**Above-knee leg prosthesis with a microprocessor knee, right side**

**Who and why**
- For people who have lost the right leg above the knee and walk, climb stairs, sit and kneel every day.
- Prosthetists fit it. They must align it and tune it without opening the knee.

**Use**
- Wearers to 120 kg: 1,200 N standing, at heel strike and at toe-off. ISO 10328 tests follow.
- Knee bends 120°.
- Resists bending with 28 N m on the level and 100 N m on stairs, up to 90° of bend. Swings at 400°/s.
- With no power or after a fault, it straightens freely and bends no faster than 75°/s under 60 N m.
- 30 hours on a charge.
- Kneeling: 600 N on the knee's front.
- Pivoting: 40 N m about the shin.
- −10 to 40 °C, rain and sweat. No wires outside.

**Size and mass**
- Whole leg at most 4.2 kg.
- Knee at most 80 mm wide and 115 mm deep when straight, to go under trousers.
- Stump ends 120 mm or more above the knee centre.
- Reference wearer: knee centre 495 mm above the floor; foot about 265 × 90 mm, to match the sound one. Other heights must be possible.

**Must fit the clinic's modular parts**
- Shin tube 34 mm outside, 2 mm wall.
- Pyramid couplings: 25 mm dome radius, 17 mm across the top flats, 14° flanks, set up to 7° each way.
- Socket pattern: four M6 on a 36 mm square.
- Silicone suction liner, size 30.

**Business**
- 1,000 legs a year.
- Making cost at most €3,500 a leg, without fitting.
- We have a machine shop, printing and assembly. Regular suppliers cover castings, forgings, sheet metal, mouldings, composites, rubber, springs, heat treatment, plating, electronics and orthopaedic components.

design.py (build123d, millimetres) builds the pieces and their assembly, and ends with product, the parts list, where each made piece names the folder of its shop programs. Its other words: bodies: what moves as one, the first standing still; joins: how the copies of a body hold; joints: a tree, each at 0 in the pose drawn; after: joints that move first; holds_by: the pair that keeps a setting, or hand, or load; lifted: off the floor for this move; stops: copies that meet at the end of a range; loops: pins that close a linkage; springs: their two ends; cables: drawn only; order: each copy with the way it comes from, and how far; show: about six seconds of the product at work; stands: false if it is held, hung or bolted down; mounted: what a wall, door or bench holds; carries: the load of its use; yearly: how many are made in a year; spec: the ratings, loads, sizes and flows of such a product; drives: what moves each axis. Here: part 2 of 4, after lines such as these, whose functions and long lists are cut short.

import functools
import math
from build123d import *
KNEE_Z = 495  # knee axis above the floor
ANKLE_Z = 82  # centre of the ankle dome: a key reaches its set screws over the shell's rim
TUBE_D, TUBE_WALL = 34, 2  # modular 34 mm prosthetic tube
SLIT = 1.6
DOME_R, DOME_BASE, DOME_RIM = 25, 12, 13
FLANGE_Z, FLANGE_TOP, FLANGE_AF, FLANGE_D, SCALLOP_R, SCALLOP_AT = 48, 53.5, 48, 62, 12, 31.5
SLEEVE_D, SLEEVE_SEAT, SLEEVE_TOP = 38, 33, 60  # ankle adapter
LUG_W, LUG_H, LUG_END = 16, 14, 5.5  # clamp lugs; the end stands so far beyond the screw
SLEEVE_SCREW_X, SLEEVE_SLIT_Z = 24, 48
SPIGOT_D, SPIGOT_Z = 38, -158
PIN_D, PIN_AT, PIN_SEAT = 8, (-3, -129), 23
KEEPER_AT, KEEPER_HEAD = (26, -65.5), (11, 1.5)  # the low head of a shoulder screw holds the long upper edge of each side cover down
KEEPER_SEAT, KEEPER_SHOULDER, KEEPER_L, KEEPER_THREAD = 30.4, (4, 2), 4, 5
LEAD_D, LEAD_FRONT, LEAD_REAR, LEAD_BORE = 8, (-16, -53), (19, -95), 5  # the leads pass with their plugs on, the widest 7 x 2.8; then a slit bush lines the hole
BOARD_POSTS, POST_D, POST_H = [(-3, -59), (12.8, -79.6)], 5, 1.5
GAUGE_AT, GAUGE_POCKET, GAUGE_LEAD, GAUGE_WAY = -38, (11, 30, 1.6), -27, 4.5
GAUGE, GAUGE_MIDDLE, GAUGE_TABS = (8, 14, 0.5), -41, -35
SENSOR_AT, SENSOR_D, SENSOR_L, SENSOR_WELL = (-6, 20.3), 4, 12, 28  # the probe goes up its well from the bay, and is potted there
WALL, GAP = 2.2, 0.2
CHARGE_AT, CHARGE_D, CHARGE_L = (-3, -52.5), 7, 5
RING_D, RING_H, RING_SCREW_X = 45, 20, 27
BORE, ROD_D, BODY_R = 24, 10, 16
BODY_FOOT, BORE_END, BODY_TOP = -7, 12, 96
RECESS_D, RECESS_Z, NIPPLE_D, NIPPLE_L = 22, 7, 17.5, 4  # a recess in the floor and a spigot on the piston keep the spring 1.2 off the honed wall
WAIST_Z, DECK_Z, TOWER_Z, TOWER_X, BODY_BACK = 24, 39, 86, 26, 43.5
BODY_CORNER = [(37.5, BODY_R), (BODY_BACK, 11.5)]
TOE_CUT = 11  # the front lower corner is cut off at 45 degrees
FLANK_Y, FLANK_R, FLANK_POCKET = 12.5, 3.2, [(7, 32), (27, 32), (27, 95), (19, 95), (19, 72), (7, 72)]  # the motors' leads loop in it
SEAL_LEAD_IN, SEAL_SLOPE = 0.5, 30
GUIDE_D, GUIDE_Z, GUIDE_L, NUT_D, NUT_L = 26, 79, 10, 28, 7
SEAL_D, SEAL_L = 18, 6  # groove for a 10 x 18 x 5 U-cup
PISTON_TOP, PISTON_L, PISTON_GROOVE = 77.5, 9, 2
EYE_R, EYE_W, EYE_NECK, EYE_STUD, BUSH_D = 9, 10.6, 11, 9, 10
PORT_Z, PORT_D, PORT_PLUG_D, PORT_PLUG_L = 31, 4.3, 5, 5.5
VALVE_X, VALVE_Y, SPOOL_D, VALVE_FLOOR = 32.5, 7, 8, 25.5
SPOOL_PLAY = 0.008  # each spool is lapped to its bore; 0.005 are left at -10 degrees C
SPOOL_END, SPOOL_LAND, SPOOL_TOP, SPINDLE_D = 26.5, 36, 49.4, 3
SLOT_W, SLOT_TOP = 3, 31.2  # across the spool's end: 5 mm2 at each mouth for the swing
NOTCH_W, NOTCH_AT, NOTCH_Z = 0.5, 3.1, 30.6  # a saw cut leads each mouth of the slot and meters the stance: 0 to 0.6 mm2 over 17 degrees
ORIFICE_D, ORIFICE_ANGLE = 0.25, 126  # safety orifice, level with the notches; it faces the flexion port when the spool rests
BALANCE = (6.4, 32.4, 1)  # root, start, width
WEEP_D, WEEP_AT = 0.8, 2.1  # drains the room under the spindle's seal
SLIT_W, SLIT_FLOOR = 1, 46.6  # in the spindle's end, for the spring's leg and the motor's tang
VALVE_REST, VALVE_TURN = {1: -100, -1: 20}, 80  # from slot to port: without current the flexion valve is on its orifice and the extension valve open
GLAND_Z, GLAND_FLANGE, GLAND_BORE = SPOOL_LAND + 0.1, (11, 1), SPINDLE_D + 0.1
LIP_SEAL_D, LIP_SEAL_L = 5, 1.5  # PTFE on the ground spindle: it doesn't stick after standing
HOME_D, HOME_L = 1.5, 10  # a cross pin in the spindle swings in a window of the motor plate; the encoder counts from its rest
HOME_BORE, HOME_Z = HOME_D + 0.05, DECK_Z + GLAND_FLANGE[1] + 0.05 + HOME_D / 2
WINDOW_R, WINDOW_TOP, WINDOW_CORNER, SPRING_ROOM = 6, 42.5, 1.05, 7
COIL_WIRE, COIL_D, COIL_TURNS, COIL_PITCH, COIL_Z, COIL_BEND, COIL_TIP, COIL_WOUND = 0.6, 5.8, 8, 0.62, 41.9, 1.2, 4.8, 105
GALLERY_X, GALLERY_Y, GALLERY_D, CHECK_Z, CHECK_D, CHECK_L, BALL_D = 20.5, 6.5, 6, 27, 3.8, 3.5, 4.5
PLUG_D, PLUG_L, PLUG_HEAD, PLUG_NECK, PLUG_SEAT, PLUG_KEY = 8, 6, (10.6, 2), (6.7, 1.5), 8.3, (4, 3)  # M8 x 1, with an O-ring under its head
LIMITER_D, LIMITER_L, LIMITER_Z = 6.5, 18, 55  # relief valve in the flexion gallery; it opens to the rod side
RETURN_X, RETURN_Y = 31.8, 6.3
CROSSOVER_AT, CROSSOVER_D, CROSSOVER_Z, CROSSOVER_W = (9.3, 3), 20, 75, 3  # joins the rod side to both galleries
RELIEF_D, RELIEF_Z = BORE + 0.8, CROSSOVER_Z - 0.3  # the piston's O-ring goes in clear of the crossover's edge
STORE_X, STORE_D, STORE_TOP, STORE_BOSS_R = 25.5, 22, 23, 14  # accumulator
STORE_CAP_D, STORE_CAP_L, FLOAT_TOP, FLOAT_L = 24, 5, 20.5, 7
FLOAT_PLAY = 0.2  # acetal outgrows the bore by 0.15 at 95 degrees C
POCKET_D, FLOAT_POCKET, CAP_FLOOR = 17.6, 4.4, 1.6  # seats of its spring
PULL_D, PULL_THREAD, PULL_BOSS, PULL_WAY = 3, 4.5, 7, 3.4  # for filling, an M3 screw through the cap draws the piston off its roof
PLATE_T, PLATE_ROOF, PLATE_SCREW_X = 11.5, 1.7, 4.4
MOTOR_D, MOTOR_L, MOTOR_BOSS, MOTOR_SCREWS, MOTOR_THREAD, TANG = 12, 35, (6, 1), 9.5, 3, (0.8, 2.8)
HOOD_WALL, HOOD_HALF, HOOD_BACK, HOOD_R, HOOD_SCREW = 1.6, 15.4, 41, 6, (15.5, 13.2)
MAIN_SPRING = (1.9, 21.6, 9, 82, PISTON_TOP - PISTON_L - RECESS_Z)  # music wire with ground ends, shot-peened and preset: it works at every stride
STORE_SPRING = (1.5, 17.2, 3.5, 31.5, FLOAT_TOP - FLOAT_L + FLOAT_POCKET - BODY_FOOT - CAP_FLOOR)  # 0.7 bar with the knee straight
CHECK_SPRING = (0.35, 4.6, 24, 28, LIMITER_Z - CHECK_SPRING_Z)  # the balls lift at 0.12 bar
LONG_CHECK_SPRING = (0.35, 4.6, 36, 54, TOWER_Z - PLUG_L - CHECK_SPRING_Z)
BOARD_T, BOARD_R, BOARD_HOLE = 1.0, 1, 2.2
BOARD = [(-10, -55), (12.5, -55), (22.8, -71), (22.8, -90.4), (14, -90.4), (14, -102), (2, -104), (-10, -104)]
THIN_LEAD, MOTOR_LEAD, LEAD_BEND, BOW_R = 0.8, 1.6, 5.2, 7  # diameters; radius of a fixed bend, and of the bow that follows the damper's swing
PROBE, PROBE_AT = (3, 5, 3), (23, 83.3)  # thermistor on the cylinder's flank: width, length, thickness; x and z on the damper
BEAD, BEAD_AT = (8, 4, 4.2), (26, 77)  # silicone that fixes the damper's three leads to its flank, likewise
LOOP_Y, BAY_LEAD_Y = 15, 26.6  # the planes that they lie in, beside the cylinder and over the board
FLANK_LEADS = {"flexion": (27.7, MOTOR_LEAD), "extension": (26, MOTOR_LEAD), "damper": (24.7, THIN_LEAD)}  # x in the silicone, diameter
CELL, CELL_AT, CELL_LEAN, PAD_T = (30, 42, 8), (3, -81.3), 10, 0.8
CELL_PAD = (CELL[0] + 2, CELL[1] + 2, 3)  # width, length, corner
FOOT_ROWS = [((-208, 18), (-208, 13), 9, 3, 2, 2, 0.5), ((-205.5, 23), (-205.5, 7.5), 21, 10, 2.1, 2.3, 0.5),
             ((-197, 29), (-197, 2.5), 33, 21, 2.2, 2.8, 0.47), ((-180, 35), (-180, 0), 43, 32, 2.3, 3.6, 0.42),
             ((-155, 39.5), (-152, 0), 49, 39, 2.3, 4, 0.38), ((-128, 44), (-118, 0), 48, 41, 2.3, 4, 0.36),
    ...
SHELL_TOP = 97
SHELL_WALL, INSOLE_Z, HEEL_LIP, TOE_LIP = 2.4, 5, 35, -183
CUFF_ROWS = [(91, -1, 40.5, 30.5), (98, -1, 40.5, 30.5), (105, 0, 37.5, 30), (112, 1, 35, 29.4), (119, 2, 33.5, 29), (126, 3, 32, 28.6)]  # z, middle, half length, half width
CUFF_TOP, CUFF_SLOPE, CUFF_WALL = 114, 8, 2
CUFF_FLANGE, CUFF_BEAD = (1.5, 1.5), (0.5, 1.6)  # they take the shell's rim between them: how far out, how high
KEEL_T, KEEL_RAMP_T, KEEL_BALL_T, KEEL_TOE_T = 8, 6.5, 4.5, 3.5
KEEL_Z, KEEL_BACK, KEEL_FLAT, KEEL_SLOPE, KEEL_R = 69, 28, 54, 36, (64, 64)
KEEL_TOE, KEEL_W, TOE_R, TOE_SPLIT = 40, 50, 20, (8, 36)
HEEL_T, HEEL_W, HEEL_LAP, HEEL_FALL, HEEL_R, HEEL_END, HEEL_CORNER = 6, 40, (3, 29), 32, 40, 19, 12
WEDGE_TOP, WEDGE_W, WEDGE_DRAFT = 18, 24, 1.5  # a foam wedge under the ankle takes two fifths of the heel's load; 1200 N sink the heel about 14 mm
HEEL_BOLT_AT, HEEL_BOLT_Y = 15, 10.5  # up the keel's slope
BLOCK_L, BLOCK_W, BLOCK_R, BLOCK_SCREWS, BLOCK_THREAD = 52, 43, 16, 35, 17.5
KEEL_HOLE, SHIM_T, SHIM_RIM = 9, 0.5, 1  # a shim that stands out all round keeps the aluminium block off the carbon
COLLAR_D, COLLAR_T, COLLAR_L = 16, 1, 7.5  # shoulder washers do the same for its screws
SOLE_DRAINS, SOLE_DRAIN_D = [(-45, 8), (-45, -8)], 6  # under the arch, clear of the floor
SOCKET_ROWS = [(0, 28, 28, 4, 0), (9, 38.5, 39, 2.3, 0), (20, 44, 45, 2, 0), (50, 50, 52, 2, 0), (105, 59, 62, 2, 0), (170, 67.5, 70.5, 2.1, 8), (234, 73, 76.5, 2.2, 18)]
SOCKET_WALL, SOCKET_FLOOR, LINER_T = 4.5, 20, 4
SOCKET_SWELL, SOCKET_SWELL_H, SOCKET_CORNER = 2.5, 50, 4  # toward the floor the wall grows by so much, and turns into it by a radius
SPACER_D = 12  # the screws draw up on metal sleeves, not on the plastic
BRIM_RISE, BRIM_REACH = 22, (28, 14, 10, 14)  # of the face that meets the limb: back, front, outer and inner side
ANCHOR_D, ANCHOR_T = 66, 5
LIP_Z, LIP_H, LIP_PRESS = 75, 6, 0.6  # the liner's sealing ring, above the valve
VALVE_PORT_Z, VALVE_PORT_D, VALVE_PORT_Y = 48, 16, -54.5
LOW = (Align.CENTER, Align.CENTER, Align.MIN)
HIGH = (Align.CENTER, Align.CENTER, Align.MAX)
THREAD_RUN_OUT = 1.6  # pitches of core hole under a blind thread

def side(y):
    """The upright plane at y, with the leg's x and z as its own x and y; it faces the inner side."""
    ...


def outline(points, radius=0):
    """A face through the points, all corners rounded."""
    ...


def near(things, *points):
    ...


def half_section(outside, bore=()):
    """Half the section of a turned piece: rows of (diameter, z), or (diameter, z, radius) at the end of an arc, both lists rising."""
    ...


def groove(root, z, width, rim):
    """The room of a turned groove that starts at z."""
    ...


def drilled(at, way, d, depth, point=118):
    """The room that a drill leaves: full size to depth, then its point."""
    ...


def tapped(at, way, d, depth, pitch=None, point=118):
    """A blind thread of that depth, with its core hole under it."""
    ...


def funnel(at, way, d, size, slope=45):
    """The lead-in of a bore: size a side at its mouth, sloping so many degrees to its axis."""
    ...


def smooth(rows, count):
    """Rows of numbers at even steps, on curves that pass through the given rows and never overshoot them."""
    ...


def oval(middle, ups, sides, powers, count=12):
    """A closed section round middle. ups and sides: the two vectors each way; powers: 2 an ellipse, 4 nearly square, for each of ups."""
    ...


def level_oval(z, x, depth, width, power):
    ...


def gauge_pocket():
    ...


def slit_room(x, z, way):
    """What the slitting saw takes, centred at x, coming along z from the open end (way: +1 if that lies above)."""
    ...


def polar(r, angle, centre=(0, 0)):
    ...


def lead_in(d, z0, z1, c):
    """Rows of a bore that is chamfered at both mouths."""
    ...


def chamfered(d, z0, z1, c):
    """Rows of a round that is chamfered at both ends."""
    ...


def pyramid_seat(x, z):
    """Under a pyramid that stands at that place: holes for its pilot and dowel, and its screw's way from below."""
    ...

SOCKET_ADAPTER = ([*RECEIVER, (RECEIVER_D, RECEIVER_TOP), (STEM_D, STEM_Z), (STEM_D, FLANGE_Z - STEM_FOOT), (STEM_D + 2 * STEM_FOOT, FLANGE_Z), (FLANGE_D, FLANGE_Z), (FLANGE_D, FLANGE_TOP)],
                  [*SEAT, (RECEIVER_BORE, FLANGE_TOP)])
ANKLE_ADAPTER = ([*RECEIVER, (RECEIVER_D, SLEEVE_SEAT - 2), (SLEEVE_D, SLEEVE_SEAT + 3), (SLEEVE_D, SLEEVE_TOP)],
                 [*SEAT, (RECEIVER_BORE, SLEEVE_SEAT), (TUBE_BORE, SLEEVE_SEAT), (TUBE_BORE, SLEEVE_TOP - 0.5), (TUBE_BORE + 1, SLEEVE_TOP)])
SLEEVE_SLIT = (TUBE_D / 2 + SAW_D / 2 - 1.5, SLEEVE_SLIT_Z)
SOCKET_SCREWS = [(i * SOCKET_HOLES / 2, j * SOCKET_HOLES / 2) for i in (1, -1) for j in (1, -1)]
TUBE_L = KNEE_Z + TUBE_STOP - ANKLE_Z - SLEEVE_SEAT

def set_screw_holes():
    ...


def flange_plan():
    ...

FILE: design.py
def make_socket_adapter():
    with BuildPart() as adapter:
        revolve(half_section(*SOCKET_ADAPTER), Axis.Z)
        extrude(Plane.XY.offset(FLANGE_Z) * (Face(Wire.make_circle(FLANGE_D)) - flange_plan()), amount=FLANGE_TOP - FLANGE_Z, dir=(0, 0, 1), mode=Mode.SUBTRACT)
        add([drilled((x, y, FLANGE_TOP), (0, 0, -1), 6, FLANGE_TOP - FLANGE_Z, 180) for x, y in SOCKET_SCREWS], mode=Mode.SUBTRACT)
        add(set_screw_holes(), mode=Mode.SUBTRACT)
    return adapter.part


def clamp_plan(d, screw_x):
    """A collar with its pair of lugs."""
    with BuildSketch() as plan:
        Circle(d / 2)
        RectangleRounded(screw_x + LUG_END, LUG_W, 2, align=(Align.MIN, Align.CENTER))
        fillet([v for v in plan.vertices() if abs(math.hypot(v.X, v.Y) - d / 2) < 1e-4 and abs(v.Y) > 1], 3.2)
    return plan.sketch


def clamp_screw_hole(x, z):
    """M5: clear through the outer lug, with a spot face, and tapped in the inner one."""
    return [drilled((x, 20, z), (0, -1, 0), d, depth, 180) for d, depth in ((9, 20 - LUG_W / 2), (5.5, 20), (5, 30 + LUG_W / 2))]


def make_ankle_adapter():
    with BuildPart() as adapter:
        revolve(half_section(ANKLE_ADAPTER[0]), Axis.Z)
        extrude(Plane.XY.offset(SLEEVE_TOP) * clamp_plan(SLEEVE_D, SLEEVE_SCREW_X), amount=-LUG_H)
        revolve(half_section(ANKLE_ADAPTER[1]), Axis.Z, mode=Mode.SUBTRACT)
        add([slit_room(*SLEEVE_SLIT, 1), *clamp_screw_hole(SLEEVE_SCREW_X, SLEEVE_TOP - LUG_H / 2), *set_screw_holes()], mode=Mode.SUBTRACT)
    return adapter.part


RING_BORE, RING_LEAD_IN = SPIGOT_D + 0.05, 0.4


def make_clamp_ring():
    with BuildPart() as ring:
        extrude(clamp_plan(RING_D, RING_SCREW_X), amount=RING_H)
        revolve(half_section(lead_in(RING_BORE, 0, RING_H, RING_LEAD_IN)), Axis.Z, mode=Mode.SUBTRACT)
        Box(40, SLIT, RING_H, align=(Align.MIN, Align.CENTER, Align.MIN), mode=Mode.SUBTRACT)
        add(clamp_screw_hole(RING_SCREW_X, RING_H / 2), mode=Mode.SUBTRACT)
    return ring.part


def make_tube():
    with BuildPart() as tube:
        with BuildSketch():
            Circle(TUBE_D / 2)
            Circle(TUBE_D / 2 - TUBE_WALL, mode=Mode.SUBTRACT)
        extrude(amount=TUBE_L)
    return tube.part


# ---------------------------------------------------------------- damper
HANDS = (1, -1)  # the flexion side, +y, and the extension side
PORT_END = {1: 7.5, -1: GALLERY_X}  # the flexion port goes on into the bore
NUT_THREAD, STORE_THREAD, GALLERY_THREAD, SMALL_THREAD = NUT_L + 1.5, STORE_CAP_L + 1.5, PLUG_L + 1.5, 5.5  # depths
NUT_SEAT, STORE_SEAT = NUT_THREAD + THREAD_RUN_OUT, STORE_THREAD + THREAD_RUN_OUT  # where their core holes end
PLUG_LEAD_IN, PLUG_AF = 0.25, PLUG_KEY[0] + 0.06
PLATE_SCREWS = [(VALVE_X + k * PLATE_SCREW_X, 0) for k in (1, -1)]
TOE = [(-BODY_R, BODY_FOOT), (TOE_CUT - BODY_R, BODY_FOOT), (-BODY_R, BODY_FOOT + TOE_CUT)]


def body_plan(back):
    """The cylinder from above, as far back as x = back."""
    with BuildSketch() as plan:
        Circle(BODY_R)
        add(outline([(0, BODY_R), *BODY_CORNER, *((x, -y) for x, y in reversed(BODY_CORNER)), (0, -BODY_R)]))
        with Locations((back, 0)):
            Rectangle(50, 50, align=(Align.MIN, Align.CENTER), mode=Mode.SUBTRACT)
    return plan.sketch


def body_foot_plan():
    lean = math.asin((BODY_R - STORE_BOSS_R) / (STORE_X - 8))
    x, y = STORE_X + STORE_BOSS_R * math.sin(lean), STORE_BOSS_R * math.cos(lean)
    with BuildSketch() as plan:
        Circle(BODY_R)
        with Locations((STORE_X, 0)):
            Circle(STORE_BOSS_R)
        knee = x - (BODY_R - y) / math.tan(lean)
        add(outline([(0, BODY_R), (knee, BODY_R), (x, y), (x, -y), (knee, -BODY_R), (0, -BODY_R)]))
    return plan.sketch


@functools.cache
def make_cylinder():
    up, down, forward = (0, 0, 1), (0, 0, -1), (-1, 0, 0)
    with BuildPart() as body:
        for z0, z1, plan in ((BODY_FOOT, WAIST_Z, body_foot_plan()), (WAIST_Z, DECK_Z, body_plan(BODY_BACK)), (DECK_Z, TOWER_Z, body_plan(TOWER_X))):
            extrude(Plane.XY.offset(z0) * plan, amount=z1 - z0, dir=up)
        with Locations((0, 0, TOWER_Z)):
            Cylinder(BODY_R, BODY_TOP - TOWER_Z, align=LOW)
        extrude(Plane.XZ * outline(TOE), amount=BODY_R, both=True, mode=Mode.SUBTRACT)
        extrude(side(FLANK_Y) * outline(FLANK_POCKET, FLANK_R), amount=BODY_R, dir=(0, 1, 0), mode=Mode.SUBTRACT)
        # main bore with the seats of spring, guide and nut; accumulator; eye
        top, foot = (0, 0, BODY_TOP), (STORE_X, 0, BODY_FOOT)
        add([drilled(top, down, BORE, BODY_TOP - BORE_END, 180), drilled(top, down, GUIDE_D, BODY_TOP - GUIDE_Z, 180), tapped(top, down, NUT_D, NUT_THREAD, 1, 180)], mode=Mode.SUBTRACT)
        add(drilled(top, down, RECESS_D, BODY_TOP - RECESS_Z, 180), mode=Mode.SUBTRACT)
        add([drilled(top, down, RELIEF_D, BODY_TOP - RELIEF_Z), funnel((0, 0, BODY_TOP - NUT_SEAT), down, GUIDE_D, SEAL_LEAD_IN, SEAL_SLOPE)], mode=Mode.SUBTRACT)
        add([drilled(foot, up, STORE_D, STORE_TOP - BODY_FOOT, 180), tapped(foot, up, STORE_CAP_D, STORE_THREAD, 1, 180),
             funnel((STORE_X, 0, BODY_FOOT + STORE_SEAT), up, STORE_D, SEAL_LEAD_IN, SEAL_SLOPE)], mode=Mode.SUBTRACT)
        add(drilled((0, 20, 0), (0, -1, 0), BUSH_D, 40), mode=Mode.SUBTRACT)
        for hand in HANDS:
            valve, gallery, port = (VALVE_X, hand * VALVE_Y, DECK_Z), (GALLERY_X, hand * GALLERY_Y, TOWER_Z), (BODY_BACK, hand * VALVE_Y, PORT_Z)
            add([drilled(valve, down, SPOOL_D, DECK_Z - VALVE_FLOOR, 180), funnel(valve, down, SPOOL_D, SEAL_LEAD_IN, SEAL_SLOPE)], mode=Mode.SUBTRACT)
            # gallery, from its plug's seat down to the check ball's
            add([drilled(gallery, down, GALLERY_D, TOWER_Z - CHECK_Z), tapped(gallery, down, PLUG_D, GALLERY_THREAD, 1),
                 drilled(gallery, down, PLUG_SEAT, PLUG_NECK[1], 180), funnel(gallery, down, PLUG_SEAT, PLUG_LEAD_IN, SEAL_SLOPE)], mode=Mode.SUBTRACT)
            add(drilled((CROSSOVER_AT[0], hand * CROSSOVER_AT[1], CROSSOVER_Z), up, CROSSOVER_D, CROSSOVER_W, 180), mode=Mode.SUBTRACT)
            add([drilled(port, forward, PORT_D, BODY_BACK - PORT_END[hand]), drilled(port, forward, PORT_PLUG_D, PORT_PLUG_L)], mode=Mode.SUBTRACT)
            add([drilled((x, hand * y, STORE_TOP), up, CHECK_D, CHECK_L) for x, y in ((GALLERY_X, GALLERY_Y), (RETURN_X, RETURN_Y))], mode=Mode.SUBTRACT)  # from and to the accumulator
            add(tapped((HOOD_SCREW[0], hand * HOOD_SCREW[1], TOWER_Z), down, 2.5, SMALL_THREAD), mode=Mode.SUBTRACT)
        add(drilled((GALLERY_X, GALLERY_Y, TOWER_Z), down, LIMITER_D, TOWER_Z - LIMITER_Z, 180), mode=Mode.SUBTRACT)
        add([tapped((x, y, DECK_Z), down, 2, SMALL_THREAD) for x, y in PLATE_SCREWS], mode=Mode.SUBTRACT)
    return body.part


# turned pieces: outside rows, bore rows; O-ring grooves: root, start, width
NIPPLE = [(NIPPLE_D - 2, -NIPPLE_L), (NIPPLE_D, 1 - NIPPLE_L), (NIPPLE_D, 0)]
PISTON = ([*NIPPLE, (BORE - 1.06, 0), (BORE - 0.06, 0.5), (BORE - 0.06, PISTON_L - 2.5), (BORE - 4, PISTON_L - 2.5), (BORE - 4, PISTON_L)],
          [(6.4, -NIPPLE_L), (6.4, PISTON_L - 2), (ROD_D + 0.04, PISTON_L - 2), (ROD_D + 0.04, PISTON_L)])
PISTON_SEAL = (20.7, PISTON_GROOVE, 2.7)
GUIDE = (chamfered(GUIDE_D - 0.04, 0, GUIDE_L, 0.2), [(ROD_D + 0.04, 0), (ROD_D + 0.04, GUIDE_L - SEAL_L), (SEAL_D, GUIDE_L - SEAL_L), (SEAL_D, GUIDE_L - 0.6), (SEAL_D + 0.6, GUIDE_L)])
GUIDE_SEAL = (23.6, 2.4, 2.1)
NUT = (chamfered(NUT_D, 0, NUT_L, 0.7), [(ROD_D + 0.3, 0), (ROD_D + 0.3, NUT_L)])
WIPER = (12.5, 3.5, 2)
NUT_KEY = (10, 3, 3)  # holes for a pin spanner: radius, diameter, depth
FLOAT = (chamfered(STORE_D - FLOAT_PLAY, 0, FLOAT_L, 0.4), [(0, 0), (0, FLOAT_L)])
FLOAT_SEAL = (19.45, 3.9, 2.1)
STORE_CONE = [(STORE_D + 2 * rest, STORE_SEAT + (SEAL_LEAD_IN - rest) / math.tan(math.radians(SEAL_SLOPE))) for rest in (0.35, 0.1)]  # the cap draws up in the bore's lead-in
STORE_CAP_H = STORE_CONE[1][1]
STORE_CAP = ([*chamfered(STORE_CAP_D, 0, STORE_CAP_L, 0.65), *STORE_CONE], [(PULL_WAY, 0), (PULL_WAY, CAP_FLOOR), (POCKET_D, CAP_FLOOR), (POCKET_D, STORE_CAP_H)])
STORE_KEY = (5, 2.5, STORE_CAP_H)  # they also vent the spring's room
LAND_D = SPOOL_D - SPOOL_PLAY
SPOOL = [(LAND_D - 0.6, SPOOL_END), (LAND_D, SPOOL_END + 0.3), (LAND_D, SPOOL_LAND), (SPINDLE_D, SPOOL_LAND), (SPINDLE_D, SPOOL_TOP - 0.3), (SPINDLE_D - 0.6, SPOOL_TOP)]
ORIFICE = Axis((0, 0, NOTCH_Z), Vector(1, 0, 0).rotate(Axis.Z, ORIFICE_ANGLE))
GLAND_TOP, LIP_SEAL_TOP = DECK_Z + GLAND_FLANGE[1], GLAND_Z + LIP_SEAL_L + 0.1
GLAND = ([(SPOOL_D - 0.44, GLAND_Z), (SPOOL_D - 0.04, GLAND_Z + 0.2), (SPOOL_D - 0.04, DECK_Z), (GLAND_FLANGE[0], DECK_Z), (GLAND_FLANGE[0], GLAND_TOP - 0.2), (GLAND_FLANGE[0] - 0.4, GLAND_TOP)],
         [(LIP_SEAL_D, GLAND_Z), (LIP_SEAL_D, LIP_SEAL_TOP), (GLAND_BORE, LIP_SEAL_TOP), (GLAND_BORE, GLAND_TOP)])
GLAND_SEAL = (6.35, 36.7, 1.4)
PLUG = [(PLUG_D - 1.3, -PLUG_L), (PLUG_D, 0.65 - PLUG_L), (PLUG_D, 0), (PLUG_HEAD[0], 0), (PLUG_HEAD[0], PLUG_HEAD[1] - 0.3), (PLUG_HEAD[0] - 0.6, PLUG_HEAD[1])]
PLUG_SEAL = (PLUG_NECK[0], -PLUG_NECK[1], PLUG_NECK[1])
EYE_WAIST = math.sqrt(EYE_R**2 - (ROD_D / 2) ** 2)
EYE = [(4.6, -EYE_NECK - EYE_STUD), (6, 0.7 - EYE_NECK - EYE_STUD), (6, -EYE_NECK), (ROD_D, -EYE_NECK), (ROD_D, -EYE_WAIST), (2 * EYE_R, 0, EYE_R), (ROD_D, EYE_WAIST, EYE_R)]
EYE_RELIEF = (4.6, -EYE_NECK - 2, 2)


def turned(rows, seal=None, key=None):
    with BuildPart() as part:
        revolve(half_section(*rows), Axis.Z)
        if seal:
            add(groove(*seal, 40 if seal is not WIPER else ROD_D), mode=Mode.SUBTRACT)
        if key:
            add([drilled((x, 0, rows[0][-1][1]), (0, 0, -1), *key[1:]) for x in (key[0], -key[0])], mode=Mode.SUBTRACT)
    return part.part


def make_piston():
    return turned(PISTON, PISTON_SEAL)


def make_rod_guide():
    return turned(GUIDE, GUIDE_SEAL)


def make_gland_nut():
    return turned(NUT, WIPER, NUT_KEY)


def make_accumulator_piston():
    with BuildPart() as piston:
        add(turned(FLOAT, FLOAT_SEAL))
        add([groove(PULL_BOSS, 0, FLOAT_POCKET, POCKET_D), tapped((0, 0, 0), (0, 0, 1), PULL_D, PULL_THREAD, point=180)], mode=Mode.SUBTRACT)
    return piston.part


def make_accumulator_cap():
    return turned(STORE_CAP, key=STORE_KEY)


def make_valve_gland():
    return turned(GLAND, GLAND_SEAL)


def make_gallery_plug():
    with BuildPart() as plug:
        revolve(half_section(PLUG), Axis.Z)
        add(groove(*PLUG_SEAL, PLUG_D), mode=Mode.SUBTRACT)
        add(drilled((0, 0, PLUG_HEAD[1]), (0, 0, -1), PLUG_KEY[0], PLUG_KEY[1] + 0.6), mode=Mode.SUBTRACT)
        with BuildSketch(Plane.XY.offset(PLUG_HEAD[1])):
            RegularPolygon(PLUG_AF / 2, 6, major_radius=False)
        extrude(amount=-PLUG_KEY[1], mode=Mode.SUBTRACT)
    return plug.part


def make_valve_spool():
    """Slot, notches, cross pin and slit all lie along x."""
    with BuildPart() as spool:
        revolve(half_section(SPOOL), Axis.Z)
        add([groove(*BALANCE, SPOOL_D + 1), drilled(ORIFICE.position, ORIFICE.direction, ORIFICE_D, SPOOL_D)], mode=Mode.SUBTRACT)
        with Locations((0, 0, SLOT_TOP)):
            Box(SPOOL_D, SLOT_W, SPOOL_D, align=HIGH, mode=Mode.SUBTRACT)
        with Locations([(k * (NOTCH_AT + 1), 0, NOTCH_Z) for k in (1, -1)]):
            Box(2, SPOOL_D, NOTCH_W, mode=Mode.SUBTRACT)
        with Locations((0, 0, SLIT_FLOOR)):
            Box(SPOOL_D, SLIT_W, SPOOL_D, align=LOW, mode=Mode.SUBTRACT)
        add([drilled((WEEP_AT, 0, SLOT_TOP), (0, 0, 1), WEEP_D, SPOOL_LAND - SLOT_TOP, 180), drilled((-SPINDLE_D, 0, HOME_Z), (1, 0, 0), HOME_BORE, SPOOL_D)], mode=Mode.SUBTRACT)
    return spool.part


# The return spring at rest, about its spool's axes. Its lower leg lies on the far wall of the window, its upper leg in the spindle's slit.
COIL_R, LEG_OFF = COIL_D / 2, (HOME_D - COIL_WIRE) / 2
COIL_IN = math.degrees(math.asin((LEG_OFF + COIL_BEND) / (COIL_R + COIL_BEND)))
COIL_OUT = math.degrees(math.asin(COIL_BEND / (COIL_R - COIL_BEND)))
COIL_ANGLE = 360 * COIL_TURNS + 180 - COIL_OUT - VALVE_TURN - COIL_IN
COIL_TOP = COIL_Z + COIL_PITCH * COIL_ANGLE / 360
LOWER_LEG = COIL_TIP - (COIL_R + COIL_BEND) * math.cos(math.radians(COIL_IN))
UPPER_TIP = SPINDLE_D / 2 + 0.4
UPPER_LEG = UPPER_TIP + (COIL_R - COIL_BEND) * math.cos(math.radians(COIL_OUT))
COIL_ENDS = [Vector(COIL_TIP, LEG_OFF, COIL_Z).rotate(Axis.Z, VALVE_TURN), Vector(UPPER_TIP, 0, COIL_TOP)]


def make_valve_spring():
    with BuildPart() as spring:
        add(ring(COIL_D - COIL_WIRE, COIL_D + COIL_WIRE, COIL_TOP - COIL_Z + COIL_WIRE).moved(Pos(0, 0, COIL_Z - COIL_WIRE / 2)))
        for tip, heading, leg, bend in zip(COIL_ENDS, (VALVE_TURN + 180, 180), (LOWER_LEG, UPPER_LEG), (COIL_IN - 90, -90 - COIL_OUT)):
            start = Plane(tip, z_dir=Vector(1, 0, 0).rotate(Axis.Z, heading))
            with BuildLine() as path:
                JernArc(Line(tip, tip + start.z_dir * leg) @ 1, start.z_dir, COIL_BEND, bend)
            with BuildSketch(start):
                Circle(COIL_WIRE / 2 - 0.01)
            sweep(path=path.wire())
    return spring.part


def make_rod_eye():
    with BuildPart() as eye:
        revolve(half_section(EYE), Axis.Z)
        add(groove(*EYE_RELIEF, 6), mode=Mode.SUBTRACT)
        Box(30, EYE_W, 50, mode=Mode.INTERSECT)
        add(drilled((0, 10, 0), (0, -1, 0), BUSH_D, 20), mode=Mode.SUBTRACT)
    return eye.part


WINDOW_MIDDLE = {hand: VALVE_REST[hand] + VALVE_TURN / 2 for hand in HANDS}
MOTOR_HOLES = [polar(MOTOR_SCREWS / 2, WINDOW_MIDDLE[hand] + turn, (VALVE_X, hand * VALVE_Y)) for hand in HANDS for turn in (90, -90)]
MOTOR_HEAD, GLAND_SEAT = 3.4, GLAND_FLANGE[0] + 0.05  # the two glands centre the plate, and the plate the motors
MOTOR_SEAT = MOTOR_BOSS[0] + 0.02
PLATE_TOP = DECK_Z + PLATE_T


def window(hand):
    """The room that a spool's cross pin swings in."""
    with BuildSketch() as room:
        with BuildLine():
            corner = (HOME_D / 2 / math.sin(math.radians(VALVE_TURN / 2)), 0)
            ends = [tuple(Vector(math.sqrt(WINDOW_R**2 - HOME_D**2 / 4), k * HOME_D / 2).rotate(Axis.Z, k * VALVE_TURN / 2))[:2] for k in (1, -1)]
            ThreePointArc(ends[0], (WINDOW_R, 0), ends[1])
            Polyline(ends[1], (-corner[0], 0), ends[0])
        make_face()
        fillet(near(room.vertices(), *ends), WINDOW_CORNER)
        mirror(about=Plane.YZ)
    return room.sketch.moved(Pos(VALVE_X, hand * VALVE_Y) * Rot(0, 0, WINDOW_MIDDLE[hand]))


def plate_plan():
    return outline([(TOWER_X + 0.1, BODY_R), *BODY_CORNER, *((x, -y) for x, y in reversed(BODY_CORNER)), (TOWER_X + 0.1, -BODY_R)])

def make_motor_plate():
    up, room = (0, 0, 1), PLATE_T - PLATE_ROOF
    with BuildPart() as plate:
        extrude(plate_plan(), amount=PLATE_T)
        for hand in HANDS:
            add([drilled((VALVE_X, hand * VALVE_Y, 0), up, *size, 180) for size in ((GLAND_SEAT, GLAND_FLANGE[1]), (SPRING_ROOM, room), (MOTOR_SEAT, PLATE_T))], mode=Mode.SUBTRACT)
            extrude(window(hand), amount=WINDOW_TOP - DECK_Z, dir=up, mode=Mode.SUBTRACT)
        add([drilled((x, y, 0), up, *size, 180) for x, y in MOTOR_HOLES for size in ((MOTOR_HEAD, room), (1.8, PLATE_T))], mode=Mode.SUBTRACT)
        add([drilled((x, y, 0), up, 2.4, PLATE_T) for x, y in PLATE_SCREWS], mode=Mode.SUBTRACT)
    return plate.part


HOOD_FOOT = PLATE_TOP + 0.1
HOOD_FRONT = Plane((TOWER_X + 0.1, 0, TOWER_Z), z_dir=(-1, 0, -0.012))
HOOD_GAP = 5.2


def hood_body(inset=0.0):
    with BuildPart() as body:
        with BuildSketch(Plane.XY.offset(HOOD_FOOT)):
            with Locations((HOOD_BACK - inset, 0)):
                RectangleRounded(40, 2 * (HOOD_HALF - inset), HOOD_R - inset, align=(Align.MAX, Align.CENTER))
        extrude(amount=TOWER_Z + HOOD_WALL - inset - HOOD_FOOT, taper=0.6)
    return body.part


def hood_tab():
    """Two arms that pass outside the gallery plugs."""
    half = [(HOOD_SCREW[0] - 4, BODY_R), (HOOD_SCREW[0] + 6.5, BODY_R), (TOWER_X + 5, 12)]
    with BuildSketch() as tab:
        add(outline([*half, *((x, -y) for x, y in reversed(half))], 2))
        Circle(BODY_R + 0.4, mode=Mode.SUBTRACT)
        with Locations((GALLERY_X, 0)):
            SlotCenterToCenter(2 * GALLERY_Y, PLUG_HEAD[0] + 0.6, rotation=90, mode=Mode.SUBTRACT)
        with Locations([(HOOD_SCREW[0], hand * HOOD_SCREW[1]) for hand in HANDS]):
            Circle(1.45, mode=Mode.SUBTRACT)
    return tab.sketch


def hood_notch():
    """The way out for the motors' leads: the outer wall ends short of the tower."""
    return Solid.make_box(12, 10, TOWER_Z - HOOD_FOOT, Plane((TOWER_X - 5, FLANK_Y - 2, HOOD_FOOT))).split(HOOD_FRONT.offset(-HOOD_GAP))


def make_motor_hood():
    with BuildPart() as hood:
        add(hood_body())
        add(hood_body(HOOD_WALL), mode=Mode.SUBTRACT)
        split(bisect_by=HOOD_FRONT, keep=Keep.BOTTOM)
        extrude(Plane.XY.offset(TOWER_Z) * hood_tab(), amount=HOOD_WALL)
        add(hood_notch(), mode=Mode.SUBTRACT)
    return hood.part


def coil(wire, outer, coils, free, fitted):
    with BuildPart() as spring:
        revolve(half_section([(outer, 0), (outer, fitted)], [(outer - 2 * wire, 0), (outer - 2 * wire, fitted)]), Axis.Z)
    return spring.part


def make_extension_spring():
    return coil(*MAIN_SPRING)


def make_accumulator_spring():
    return coil(*STORE_SPRING)


def make_check_spring():
    return coil(*CHECK_SPRING)


def make_long_check_spring():
    return coil(*LONG_CHECK_SPRING)


def make_cell_pad():
    with BuildPart() as pad:
        with BuildSketch():
            RectangleRounded(*CELL_PAD)
        extrude(amount=PAD_T)
    return pad.part


def make_board():
    with BuildPart() as board:
        with BuildSketch():
            add(outline([(x, -z) for x, z in BOARD], BOARD_R))
            with Locations([(x, -z) for x, z in BOARD_POSTS]):
                Circle(BOARD_HOLE / 2, mode=Mode.SUBTRACT)
        extrude(amount=BOARD_T)
    return board.part


# ---------------------------------------------------------------- foot
@functools.cache
def foot_body(wall=0.0):
    """The foot through sections that fan from upright at the toe to level at the ankle; with wall, the room inside it."""
    rows = smooth([(*top, *low, *rest) for top, low, *rest in FOOT_ROWS], 20)
    sections = []
    for k, (*_, inner, outer, above, below, mid) in enumerate(rows):
        ends, before, after = [], rows[max(k - 1, 0)], rows[min(k + 1, len(rows) - 1)]
        top, low = (Vector(rows[k][i], 0, rows[k][i + 1]) for i in (0, 2))
        up = (top - low).normalized()
        for i, point, way in ((0, top, -1), (2, low, 1)):
            run = Vector(after[i] - before[i], 0, after[i + 1] - before[i + 1]).normalized()
            ends.append(point + up * (way * wall / run.cross(up).length))
        step = math.hypot(after[0] + after[2] - before[0] - before[2], after[1] + after[3] - before[1] - before[3]) / 2
        inner, outer = (w - wall * math.hypot(1, (after[i] - before[i]) / step) for w, i in ((inner, 4), (outer, 5)))
        if not wall or top.X > FOOT_ROWS[0][0][0] + wall:
            middle = ends[1] + (ends[0] - ends[1]) * mid
            sections.append(oval(middle, (ends[0] - middle, ends[1] - middle), (Vector(0, outer, 0), Vector(0, -inner, 0)), (above, below)))
    return Solid.make_loft(sections)


@functools.cache
def foot_room():
    """Inside the shell, with lips over the ends of both leaves and the opening for the cuff."""
    with BuildPart() as room:
        add(foot_body(SHELL_WALL))
        with Locations((0, 0, INSOLE_Z)):
            Box(500, 200, SHELL_TOP - SHELL_WALL - INSOLE_Z, align=LOW, mode=Mode.INTERSECT)
        for x, leaf, edge in ((HEEL_LIP, HEEL_T, Align.MIN), (TOE_LIP, KEEL_TOE_T + 0.1, Align.MAX)):
            with Locations((x, 0, INSOLE_Z + leaf + 0.1)):
                Box(40, 100, SHELL_WALL, align=(edge, Align.CENTER, Align.MIN), mode=Mode.SUBTRACT)
        _, x, depth, width = CUFF_ROWS[1]
        extrude(Face(level_oval(SHELL_TOP - SHELL_WALL, x, depth - 0.2, width - 0.2, 2.2)), amount=40, dir=(0, 0, 1))
    return room.part


@functools.cache
def make_foot_shell():
    with BuildPart() as shell:
        add(foot_body())
        split(bisect_by=Plane.XY.offset(SHELL_TOP), keep=Keep.BOTTOM)
        split(bisect_by=Plane.XY.offset(INSOLE_Z), keep=Keep.TOP)  # the sole is bonded on, so that the core can leave
        add(foot_room(), mode=Mode.SUBTRACT)
    return shell.part


def make_sole():
    with BuildPart() as sole:
        add(foot_body())
        split(bisect_by=Plane.XY.offset(INSOLE_Z), keep=Keep.BOTTOM)
        with BuildSketch(Plane.XY.offset(INSOLE_Z)):  # a rib stands in the keel's split toe
            with Locations((KEEL[-1][0].X + TOE_SPLIT[1] / 2, 0)):
                SlotOverall(TOE_SPLIT[1] - GAP, TOE_SPLIT[0] - GAP)
        extrude(amount=KEEL_TOE_T, taper=1)
        with BuildSketch(Plane.XY.offset(INSOLE_Z)):
            with Locations(*SOLE_DRAINS):
                Circle(SOLE_DRAIN_D / 2)
        extrude(amount=-INSOLE_Z, taper=-2, mode=Mode.SUBTRACT)
    return sole.part


def walk(start, heading, runs):
    """Along a leaf's middle; runs are lengths, or (degrees to the left, radius). Gives point and heading after each half run."""
    stations = [(Vector(start), heading)]
    for run in runs:
        for _ in range(2):
            point, heading = stations[-1]
            turn = run[0] / 2 if isinstance(run, tuple) else 0
            chord = 2 * run[1] * math.sin(math.radians(abs(turn) / 2)) if turn else run / 2
            stations.append((point + Vector(chord, 0).rotate(Axis.Z, heading + turn / 2), heading + turn))
    return stations


def leaf_view(stations, t, tops=None):
    """A leaf of thickness t; tops: its own thickness at each station, where that is less, measured from the face on its left."""
    faces = [[p + Vector(0, t / 2 - depth).rotate(Axis.Z, h) for (p, h), depth in zip(stations, depths)] for depths in ([0] * len(stations), tops or [t] * len(stations))]
    edges = [Edge.make_line(f[k], f[k + 2]) if stations[k][1] == stations[k + 2][1] else Edge.make_three_point_arc(*f[k:k + 3]) for f in faces for k in range(0, len(f) - 1, 2)]
    return Face(Wire.combine(edges + [Edge.make_line(faces[0][k], faces[1][k]) for k in (0, -1)])[0])


def sag(angle):
    return 1 - math.cos(math.radians(angle))


KEEL_RAMP = (KEEL_Z - KEEL_T - INSOLE_Z - (sum(KEEL_R) + KEEL_T) * sag(KEEL_SLOPE)) / math.sin(math.radians(KEEL_SLOPE))
KEEL_RUNS = [KEEL_FLAT, (KEEL_SLOPE, KEEL_R[0] + KEEL_T / 2), KEEL_RAMP, (-KEEL_SLOPE, KEEL_R[1] + KEEL_T / 2), KEEL_TOE]
KEEL = walk((KEEL_BACK, KEEL_Z - KEEL_T / 2), 180, KEEL_RUNS)
KEEL_ENDS = [KEEL_T, KEEL_T, KEEL_RAMP_T, KEEL_RAMP_T, KEEL_BALL_T, KEEL_TOE_T]  # thickness where the runs meet
KEEL_TAPER = [(KEEL_ENDS[k // 2] + KEEL_ENDS[(k + 1) // 2]) / 2 for k in range(len(KEEL))]
# on the keel's underside, at the foot of its slope: x up the slope, z out of the keel's top
RAMP = Pos(KEEL[6][0].X, 0, KEEL[6][0].Y) * Rot(0, -KEEL_SLOPE, 0) * Pos(0, 0, -KEEL_T / 2)
HEEL_START = (RAMP * Pos(HEEL_LAP[0], 0, -HEEL_T / 2)).position
HEEL_MID_R = HEEL_R + HEEL_T / 2
HEEL_ARCH = [HEEL_LAP[1] - HEEL_LAP[0], (-KEEL_SLOPE - HEEL_FALL, HEEL_MID_R)]
HEEL_DROP = walk((HEEL_START.X, HEEL_START.Z), KEEL_SLOPE, HEEL_ARCH)[-1][0].Y - INSOLE_Z - HEEL_T / 2 - HEEL_MID_R * sag(HEEL_FALL)
HEEL_RUNS = [*HEEL_ARCH, HEEL_DROP / math.sin(math.radians(HEEL_FALL)), (HEEL_FALL, HEEL_MID_R), HEEL_END]
HEEL = walk((HEEL_START.X, HEEL_START.Z), KEEL_SLOPE, HEEL_RUNS)
HEEL_BOLTS = [RAMP * Pos(HEEL_BOLT_AT, hand * HEEL_BOLT_Y, 0) for hand in HANDS]


def make_keel():
    with BuildPart() as keel:
        extrude(Plane.XZ * leaf_view(KEEL, KEEL_T, KEEL_TAPER), amount=KEEL_W / 2, both=True)
        with BuildSketch():
            with Locations((KEEL[-1][0].X, 0)):
                RectangleRounded(KEEL_BACK - KEEL[-1][0].X, KEEL_W, TOE_R, align=(Align.MIN, Align.CENTER))
                SlotOverall(2 * TOE_SPLIT[1], TOE_SPLIT[0], mode=Mode.SUBTRACT)  # the split toe follows uneven ground
        extrude(amount=100, mode=Mode.INTERSECT)
        add([drilled((x * BLOCK_SCREWS / 2, 0, KEEL_Z), (0, 0, -1), KEEL_HOLE, KEEL_T + 1) for x in (1, -1)], mode=Mode.SUBTRACT)
        add([drilled((0, 0, -1), (0, 0, 1), 6.6, KEEL_T + 2).moved(at) for at in HEEL_BOLTS], mode=Mode.SUBTRACT)
    return keel.part


def make_heel_spring():
    with BuildPart() as heel:
        extrude(Plane.XZ * leaf_view(HEEL, HEEL_T), amount=HEEL_W / 2, both=True)
        fillet(heel.edges().filter_by(Axis.Z).group_by(Axis.X)[-1], HEEL_CORNER)
        add([drilled((0, 0, 1), (0, 0, -1), 6.6, HEEL_T + 2).moved(at) for at in HEEL_BOLTS], mode=Mode.SUBTRACT)
    return heel.part


def wedge_view():
    """It stands on the heel spring's last slope and bend, and reaches the keel between the screws' heads."""
    slope, *bend = (p + Vector(0, HEEL_T / 2).rotate(Axis.Z, h) for p, h in (HEEL[5], *HEEL[6:9]))
    front = slope + (bend[0] - slope) * ((-WEDGE_TOP / 2 - slope.X) / (bend[0].X - slope.X))
    with BuildSketch() as view:
        with BuildLine():
            ThreePointArc(*bend)
            Polyline(bend[2], (WEDGE_TOP / 2, KEEL_Z - KEEL_T), (-WEDGE_TOP / 2, KEEL_Z - KEEL_T), front, bend[0])
        make_face()
    return view.sketch


def make_heel_wedge():
    with BuildPart() as wedge:
        for hand in HANDS:
            extrude(Plane.XZ * wedge_view(), amount=hand * WEDGE_W / 2, taper=WEDGE_DRAFT)
    return wedge.part


BLOCK_H = ANKLE_Z + DOME_BASE - KEEL_Z - SHIM_T
SHIM = (BLOCK_L + 2 * SHIM_RIM, BLOCK_W + 2 * SHIM_RIM, BLOCK_R + SHIM_RIM)  # length, width, corner
SHIM_HOLES = [(x * BLOCK_SCREWS / 2, 0) for x in (1, -1)]


def make_keel_shim():
    with BuildPart() as shim:
        with BuildSketch():
            RectangleRounded(*SHIM)
            with Locations(*SHIM_HOLES):
                Circle(KEEL_HOLE / 2, mode=Mode.SUBTRACT)
        extrude(amount=SHIM_T)
    return shim.part


def make_foot_block():
    with BuildPart() as block:
        with BuildSketch():
            RectangleRounded(BLOCK_L, BLOCK_W, BLOCK_R)
        extrude(amount=BLOCK_H)
        add(pyramid_seat(0, BLOCK_H), mode=Mode.SUBTRACT)
        add([tapped((x * BLOCK_SCREWS / 2, 0, 0), (0, 0, 1), 8, BLOCK_THREAD) for x in (1, -1)], mode=Mode.SUBTRACT)
    return block.part


CUFF_RIM = Plane((0, 0, CUFF_TOP)).rotated((0, -CUFF_SLOPE, 0))


def cuff_body(wall=0.0):
    return Solid.make_loft([level_oval(z, x, depth - wall, width - wall, 2.2) for z, x, depth, width in smooth(CUFF_ROWS, 11)])


def cuff_band(rows):
    """A band round the cuff's skirt, through rows of z and how far it stands out."""
    _, x, depth, width = CUFF_ROWS[1]
    return Solid.make_loft([level_oval(z, x, depth + out, width + out, 2.2) for z, out in rows], ruled=True)


def make_cuff():
    under = SHELL_TOP - SHELL_WALL - 0.1
    with BuildPart() as cuff:
        add(cuff_body())
        add(cuff_band([(SHELL_TOP, CUFF_FLANGE[0]), (SHELL_TOP + CUFF_FLANGE[1], CUFF_FLANGE[0] - 0.3)]))
        add(cuff_band([(under - CUFF_BEAD[1], -0.5), (under - CUFF_BEAD[0], CUFF_BEAD[0]), (under, -0.5)]))
        add(cuff_body(CUFF_WALL), mode=Mode.SUBTRACT)
        split(bisect_by=CUFF_RIM, keep=Keep.BOTTOM)
    return cuff.part


# ---------------------------------------------------------------- socket
def limb_section(z, depth, width, power, slope, outs):
    """A section that rises toward the hip; outs: how far it stands out at the back, the front, the outer and the inner side."""
    back, front, outer, inner = outs
    across = Vector(0, 1, math.tan(math.radians(slope)))
    return oval(Vector(0, 0, z), (Vector(depth + back, 0, 0), Vector(-depth - front, 0, 0)), (across * (width + outer), across * (-width - inner)), (power, power))


@functools.cache
def limb(wall=0.0, floor=0):
    """The socket's form under its brim, or what lies inside a wall and over a floor."""
    rows = smooth(SOCKET_ROWS, 19) if not wall else smooth(SOCKET_ROWS[2:], 17)
    insets = [wall and wall + SOCKET_SWELL * max(0, 1 - (row[0] - SOCKET_FLOOR) / SOCKET_SWELL_H) ** 2 for row in rows]
    with BuildPart() as form:
        add(Solid.make_loft([limb_section(*row, [-inset] * 4) for row, inset in zip(rows, insets)]))
        if floor > rows[0][0]:
            split(bisect_by=Plane.XY.offset(floor), keep=Keep.TOP)
    return form.part


def socket_room():
    with BuildPart() as room:
        add(limb(SOCKET_WALL))
        fillet(room.faces().sort_by(Axis.Z)[0].edges(), SOCKET_CORNER)
    return room.part


def brim_section(inset, angle, beyond=0.0):
    """A section so many degrees round the brim's roll, inset from the socket's outside."""
    (z, *row), a, depth = SOCKET_ROWS[-1], math.radians(angle), inset - SOCKET_WALL
    return limb_section(z + (BRIM_RISE + depth) * math.sin(a), *row, [reach - SOCKET_WALL - (reach + depth) * math.cos(a) + beyond for reach in BRIM_REACH])


def brimmed(form, room, outside, inside):
    """The wall between a form and its room, closed by the rolled brim; outside and inside: their insets."""
    rolls = [[brim_section(inset, angle) for angle in range(0, 91, 10)] for inset in (outside, inside)]
    edge = [brim_section(inset, 90, beyond) for inset, beyond in (polar((inside - outside) / 2, angle, ((inside + outside) / 2, 0)) for angle in range(0, 181, 20))]
    walls = [face for body in (form, room) for face in body.faces().sort_by(Axis.Z)[:-1]]
    return Solid(Shell(walls + [face for sections in (*rolls, edge) for face in Shell.make_loft(sections).faces()]))


@functools.cache
def make_socket():
    port = (0, VALVE_PORT_Y, VALVE_PORT_Z)
    with BuildPart() as socket:
        add(limb())
        add(drilled(port, (0, 1, 0), VALVE_PORT_D + 10, 12, 180))  # flat seat for the suction valve
        add(brimmed(socket.part, socket_room(), 0, SOCKET_WALL), mode=Mode.REPLACE)
        add(drilled(port, (0, 1, 0), VALVE_PORT_D + 0.3, 15, 180), mode=Mode.SUBTRACT)
        add([drilled((x, y, 0), (0, 0, 1), SPACER_D + 0.3, SOCKET_FLOOR + 1, 180) for x, y in SOCKET_SCREWS], mode=Mode.SUBTRACT)
    return socket.part


COUNTERSINK = 13.44


def make_anchor_plate():
    with BuildPart() as plate:
        Cylinder(ANCHOR_D / 2, ANCHOR_T, align=LOW)
        with Locations([(x, y, ANCHOR_T) for x, y in SOCKET_SCREWS]):
            CounterSinkHole(3.3, COUNTERSINK / 2, counter_sink_angle=90)
    return plate.part


# ---------------------------------------------------------------- bought parts
def make_liner():
    floor = SOCKET_FLOOR + ANCHOR_T
    with BuildPart() as liner:
        add(limb(SOCKET_WALL - LIP_PRESS, LIP_Z))
        split(bisect_by=Plane.XY.offset(LIP_Z + LIP_H), keep=Keep.BOTTOM)
        add(limb(SOCKET_WALL + 0.1, floor))
        add(brimmed(liner.part, limb(SOCKET_WALL + LINER_T, floor + 10), SOCKET_WALL + 0.1, SOCKET_WALL + LINER_T), mode=Mode.REPLACE)  # it is turned out over the brim
    return liner.part


def make_suction_valve():
    with BuildPart() as valve:
        revolve(half_section([(VALVE_PORT_D, -6), (VALVE_PORT_D, 0), (22, 0), (22, 3), (19, 4.5), (10, 4.5), (10, 6), (8, 7)]), Axis.Z)
    return valve.part


# screws: head diameter, head height, key
HEADS = {"cap": {1.6: (3, 1.6, 1.5), 2: (3.8, 2, 1.5), 3: (5.5, 3, 2.5), 4: (7, 4, 3), 5: (8.5, 5, 4), 6: (10, 6, 5), 10: (16, 10, 8)},
         "button": {2.5: (4.7, 1.4, 1.5), 5: (9.5, 2.75, 3), 6: (10.5, 3.3, 4), 8: (14, 4.4, 5)}, "sunk": {6: (COUNTERSINK, 0, 4)}, "set": {8: (8, 0, 4)}}


@functools.cache
def screw(kind, d, length):
    head, high, key = HEADS[kind][d]
    tip = 0.6 if d > 4 else 0.12 * d
    rows = {"cap": [(d, 0), (head, 0), (head, 0.9 * high), (head - 0.2 * high, high)], "button": [(d, 0), (head, 0), (head, 0.15 * high), (1.25 * key, high, 0.55 * head)],
            "sunk": [(d, (d - head) / 2), (head, 0)], "set": [(d, 0)]}[kind]
    with BuildPart() as part:
        revolve(half_section([(d - 2 * tip, -length), (d, tip - length), *rows]), Axis.Z)
        with BuildSketch(Plane.XY.offset(high)):
            RegularPolygon(key / 2, 6, major_radius=False)
        extrude(amount=-0.6 * key, mode=Mode.SUBTRACT)
    return part.part


def make_tapping_screw():
    with BuildPart() as part:
        revolve(half_section([(0.4, -9.5), (2.2, -7.7), (2.2, 0), (4.2, 0), (4.2, 1), (2.8, 1.8)]), Axis.Z)
        with Locations((0, 0, 1.8)):
            Box(2, 0.5, 1, align=HIGH, mode=Mode.SUBTRACT)
            Box(0.5, 2, 1, align=HIGH, mode=Mode.SUBTRACT)
    return part.part


def make_lock_nut():
    with BuildPart() as nut:
        with BuildSketch():
            RegularPolygon(5, 6, major_radius=False)
        extrude(amount=5.2)
        revolve(half_section([(9.4, 5.2), (8, 7)]), Axis.Z)
        Cylinder(3, 20, mode=Mode.SUBTRACT)
    return nut.part


@functools.cache
def ring(bore, d, length):
    with BuildPart() as part:
        revolve(half_section([(d, 0), (d, length)], [(bore, 0), (bore, length)]), Axis.Z)
    return part.part


@functools.cache
def o_ring(bore, cord):
    with BuildPart() as part:
        Torus((bore + cord) / 2, cord / 2)
    return part.part


def make_flanged_bush():
    with BuildPart() as bush:
        revolve(half_section([(BUSH_D - 0.4, -4.5), (BUSH_D, -3.9), (BUSH_D, 0), (13, 0), (13, 1)], [(PIN_D + 0.04, -4.5), (PIN_D + 0.04, 1)]), Axis.Z)
    return bush.part


def make_cable_bush():
    with BuildPart() as bush:
        revolve(half_section([(LEAD_D - 0.8, -2.4), (LEAD_D, -2), (LEAD_D, 0), (LEAD_D + 1.5, 0), (LEAD_D + 1.5, 0.5)], [(LEAD_BORE, -2.4), (LEAD_BORE, 0.5)]), Axis.Z)
    return bush.part


@functools.cache
def dowel(d, length, edge=0):
    with BuildPart() as pin:
        revolve(half_section(chamfered(d, 0, length, edge or d / 10)), Axis.Z)
    return pin.part


def make_ball():
    with BuildPart() as ball:
        Sphere(BALL_D / 2)
    return ball.part


def make_hall_sensor():
    with BuildPart() as sensor:
        revolve(half_section(chamfered(SENSOR_D - 0.06, 0, SENSOR_L, 0.3)), Axis.Z)
    return sensor.part


def make_strain_gauge():
    with BuildPart() as gauge:
        Box(*GAUGE, align=LOW)
    return gauge.part


def make_gauge_potting():
    """It fills the pocket over the gauge, its tabs and its lead."""
    with BuildPart() as potting:
        extrude(gauge_pocket(), amount=GAUGE_POCKET[2] - 0.1)
        with Locations((0, GAUGE_MIDDLE, 0)):
            Box(*GAUGE, align=LOW, mode=Mode.SUBTRACT)
        with BuildSketch():
            SlotCenterPoint((0, (GAUGE_TABS + GAUGE_LEAD) / 2), (0, GAUGE_LEAD), THIN_LEAD + 0.1)
        extrude(amount=THIN_LEAD + 0.1, mode=Mode.SUBTRACT)
    return potting.part


def make_damper_thermistor():
    with BuildPart() as probe:
        with BuildSketch():
            RectangleRounded(*PROBE[:2], 0.5)
        extrude(amount=PROBE[2])
    return probe.part


def make_lead_anchor():
    """On the damper's axes."""
    with BuildPart() as bead:
        with BuildSketch(side(FLANK_Y)):
            with Locations(BEAD_AT):
                RectangleRounded(*BEAD[:2], 1)
        extrude(amount=-BEAD[2])
        fillet(bead.faces().sort_by(Axis.Y)[-1].edges(), 0.6)
        add([drilled((x, LOOP_Y, TOWER_Z), (0, 0, -1), d + GAP, 20) for x, d in FLANK_LEADS.values()], mode=Mode.SUBTRACT)
    return bead.part


def make_spindle_seal():
    """Its open side faces the oil; the spring in it presses the lips on spindle and gland."""
    with BuildPart() as seal:
        revolve(half_section([(LIP_SEAL_D + 0.2, 0), (LIP_SEAL_D + 0.2, LIP_SEAL_L - 0.3), (LIP_SEAL_D - 0.1, LIP_SEAL_L)],
                             [(GLAND_BORE, 0), (SPINDLE_D - 0.1, 0.3), (GLAND_BORE, LIP_SEAL_L)]), Axis.Z)
        add(groove(SPINDLE_D + 0.5, 0, LIP_SEAL_L - 0.5, LIP_SEAL_D - 0.5), mode=Mode.SUBTRACT)
    return seal.part


def make_keel_washer():
    sleeve = KEEL_HOLE - 0.1
    return turned(([(sleeve, -COLLAR_L), (sleeve, 0), (COLLAR_D, 0), (COLLAR_D, COLLAR_T)], [(8.1, -COLLAR_L), (8.1, COLLAR_T)]))


def make_side_screw():
    (head, high), (shoulder, neck) = KEEPER_HEAD, KEEPER_SHOULDER
    with BuildPart() as part:
        revolve(half_section([(2.4, -KEEPER_L), (3, 0.3 - KEEPER_L), (3, 0), (shoulder, 0), (shoulder, neck), (head, neck), (head, neck + high - 1), (head - 2, neck + high, 1)]), Axis.Z)
        with BuildSketch(Plane.XY.offset(neck + high)):
            RegularPolygon(1, 6, major_radius=False)
        extrude(amount=-high, mode=Mode.SUBTRACT)
    return part.part


def make_charge_socket():
    with BuildPart() as socket:
        revolve(half_section([(CHARGE_D - 0.06, 1 - CHARGE_L), (CHARGE_D - 0.06, 0), (CHARGE_D + 2, 0), (CHARGE_D + 2, 0.6)]), Axis.Z)
        add(groove(2, 0.3, 0.3, 3.5), mode=Mode.SUBTRACT)
    return socket.part


def make_cell():
    with BuildPart() as cell:
        Box(*CELL, align=LOW)
        fillet(cell.edges().filter_by(Axis.Y), 2.5)
    return cell.part


SPREAD = 0.04  # plugs and relief valve slip in, and are drawn as they are set: their ribbed sleeves bite into the bores


def make_port_plug():
    with BuildPart() as plug:
        revolve(half_section([(PORT_PLUG_D - 0.4, 0), (PORT_PLUG_D + SPREAD, 0.2), (PORT_PLUG_D + SPREAD, PORT_PLUG_L)], [(0, 0), (0, PORT_PLUG_L - 0.4), (3.6, PORT_PLUG_L - 0.4), (3.6, PORT_PLUG_L)]), Axis.Z)
    return plug.part


def make_relief_valve():
    """Drawn shut; its poppet and spring lie inside, between the two mouths."""
    with BuildPart() as valve:
        revolve(half_section([(LIMITER_D - 0.3, 0), (LIMITER_D + SPREAD, 0.6), (LIMITER_D + SPREAD, LIMITER_L)]), Axis.Z)
        add([drilled((0, 0, z), (0, 0, way), 2.5, 2) for z, way in ((0, 1), (LIMITER_L, -1))], mode=Mode.SUBTRACT)
    return valve.part


MOTOR_OUTLET, MOTOR_SHAFT_D = (5, 1.8), 3  # the lead leaves the encoder's cap sideways


def make_valve_motor():
    """It stands on its face, with the shaft downward."""
    body = MOTOR_L - MOTOR_OUTLET[1]
    with BuildPart() as motor:
        revolve(half_section([(MOTOR_BOSS[0] - 0.4, -MOTOR_BOSS[1]), (MOTOR_BOSS[0], 0.2 - MOTOR_BOSS[1]), (MOTOR_BOSS[0], 0), (MOTOR_D, 0), (MOTOR_D, body - 0.4), (MOTOR_D - 0.8, body),
                              (MOTOR_OUTLET[0], body), (MOTOR_OUTLET[0], MOTOR_L)]), Axis.Z)
        add([groove(MOTOR_D - 0.3, z, 0.3, MOTOR_D) for z in (13, 29)], mode=Mode.SUBTRACT)  # gearhead, motor and encoder
        add(drilled((0, 0, -MOTOR_BOSS[1]), (0, 0, 1), MOTOR_SHAFT_D + 0.04, 6, 180), mode=Mode.SUBTRACT)
        add([tapped((0, k * MOTOR_SCREWS / 2, 0), (0, 0, 1), 1.6, MOTOR_THREAD) for k in (1, -1)], mode=Mode.SUBTRACT)
    return motor.part


def make_motor_shaft():
    with BuildPart() as shaft:
        with Locations((0, 0, -TANG[1])):
            Cylinder(MOTOR_SHAFT_D / 2, TANG[1] + 4.9, align=LOW)
        with Locations([(0, k * (TANG[0] / 2 + 1), -MOTOR_BOSS[1]) for k in (1, -1)]):
            Box(MOTOR_SHAFT_D, 2, TANG[1], align=HIGH, mode=Mode.SUBTRACT)  # the tang floats in the spindle's slit
    return shaft.part


HK_BORE = 12  # shaft diameter, inside the needles
HK_OD = 16  # outside diameter, once pressed in
HK_L = 10  # width
HK_NEEDLE = 1.5  # needle diameter
HK_N = 22  # needles
HK_WALL = 0.5  # cup wall


def make_bearing_cup():
    with BuildPart() as cup:
        Cylinder(HK_OD / 2, HK_L)
        fillet(cup.edges().filter_by(GeomType.CIRCLE), 0.8 * HK_WALL)  # drawn and rolled over
        Cylinder(HK_OD / 2 - HK_WALL, HK_L - 2 * HK_WALL, mode=Mode.SUBTRACT)
        Cylinder(HK_BORE / 2 + 0.2 * HK_NEEDLE, HK_L, mode=Mode.SUBTRACT)  # the lips keep the cage in
    return Pos(0, 0, HK_L / 2) * cup.part


def make_bearing_needles():
    middle, room = (HK_BORE + HK_NEEDLE) / 2, HK_L - 2 * HK_WALL
    with BuildPart() as needles:
        Cylinder(middle + 0.25 * HK_NEEDLE, room - 0.2)  # the cage
        Cylinder(middle - 0.2 * HK_NEEDLE, room, mode=Mode.SUBTRACT)
        with PolarLocations(middle, HK_N):
            Cylinder(HK_NEEDLE / 2 - 0.01, room - 0.4 * HK_NEEDLE - 0.6)
    return Pos(0, 0, HK_L / 2) * needles.part


ROD_SEAL_ID = 10  # rod diameter
ROD_SEAL_OD = 18  # groove diameter
ROD_SEAL_H = 5  # height of the seal


def make_rod_seal():
    r, w = ROD_SEAL_ID / 2, (ROD_SEAL_OD - ROD_SEAL_ID) / 2
    m = r + w / 2
    with BuildPart() as seal:
        with BuildSketch(Plane.XZ):
            with BuildLine():  # the open U, inner lip, heel, outer lip; the flanks stand back behind the lips
                Polyline((m, 0.55 * ROD_SEAL_H), (m - 0.2 * w, ROD_SEAL_H), (r + 0.12 * w, ROD_SEAL_H), (r, 0.82 * ROD_SEAL_H), (r + 0.05 * w, 0.4 * ROD_SEAL_H), (r + 0.02 * w, 0.06 * ROD_SEAL_H), (r + 0.07 * w, 0),
                         (r + 0.93 * w, 0), (r + 0.98 * w, 0.06 * ROD_SEAL_H), (r + 0.95 * w, 0.4 * ROD_SEAL_H), (r + w, 0.82 * ROD_SEAL_H), (r + 0.88 * w, ROD_SEAL_H), (m + 0.2 * w, ROD_SEAL_H), (m, 0.55 * ROD_SEAL_H))
            make_face()
            fillet(vertices().sort_by(lambda v: abs(v.X - m) + abs(v.Z - 0.55 * ROD_SEAL_H))[0], 0.1 * w)
        revolve(axis=Axis.Z)
    return seal.part


# ---------------------------------------------------------------- places
KNEE = Pos(0, 0, KNEE_Z)
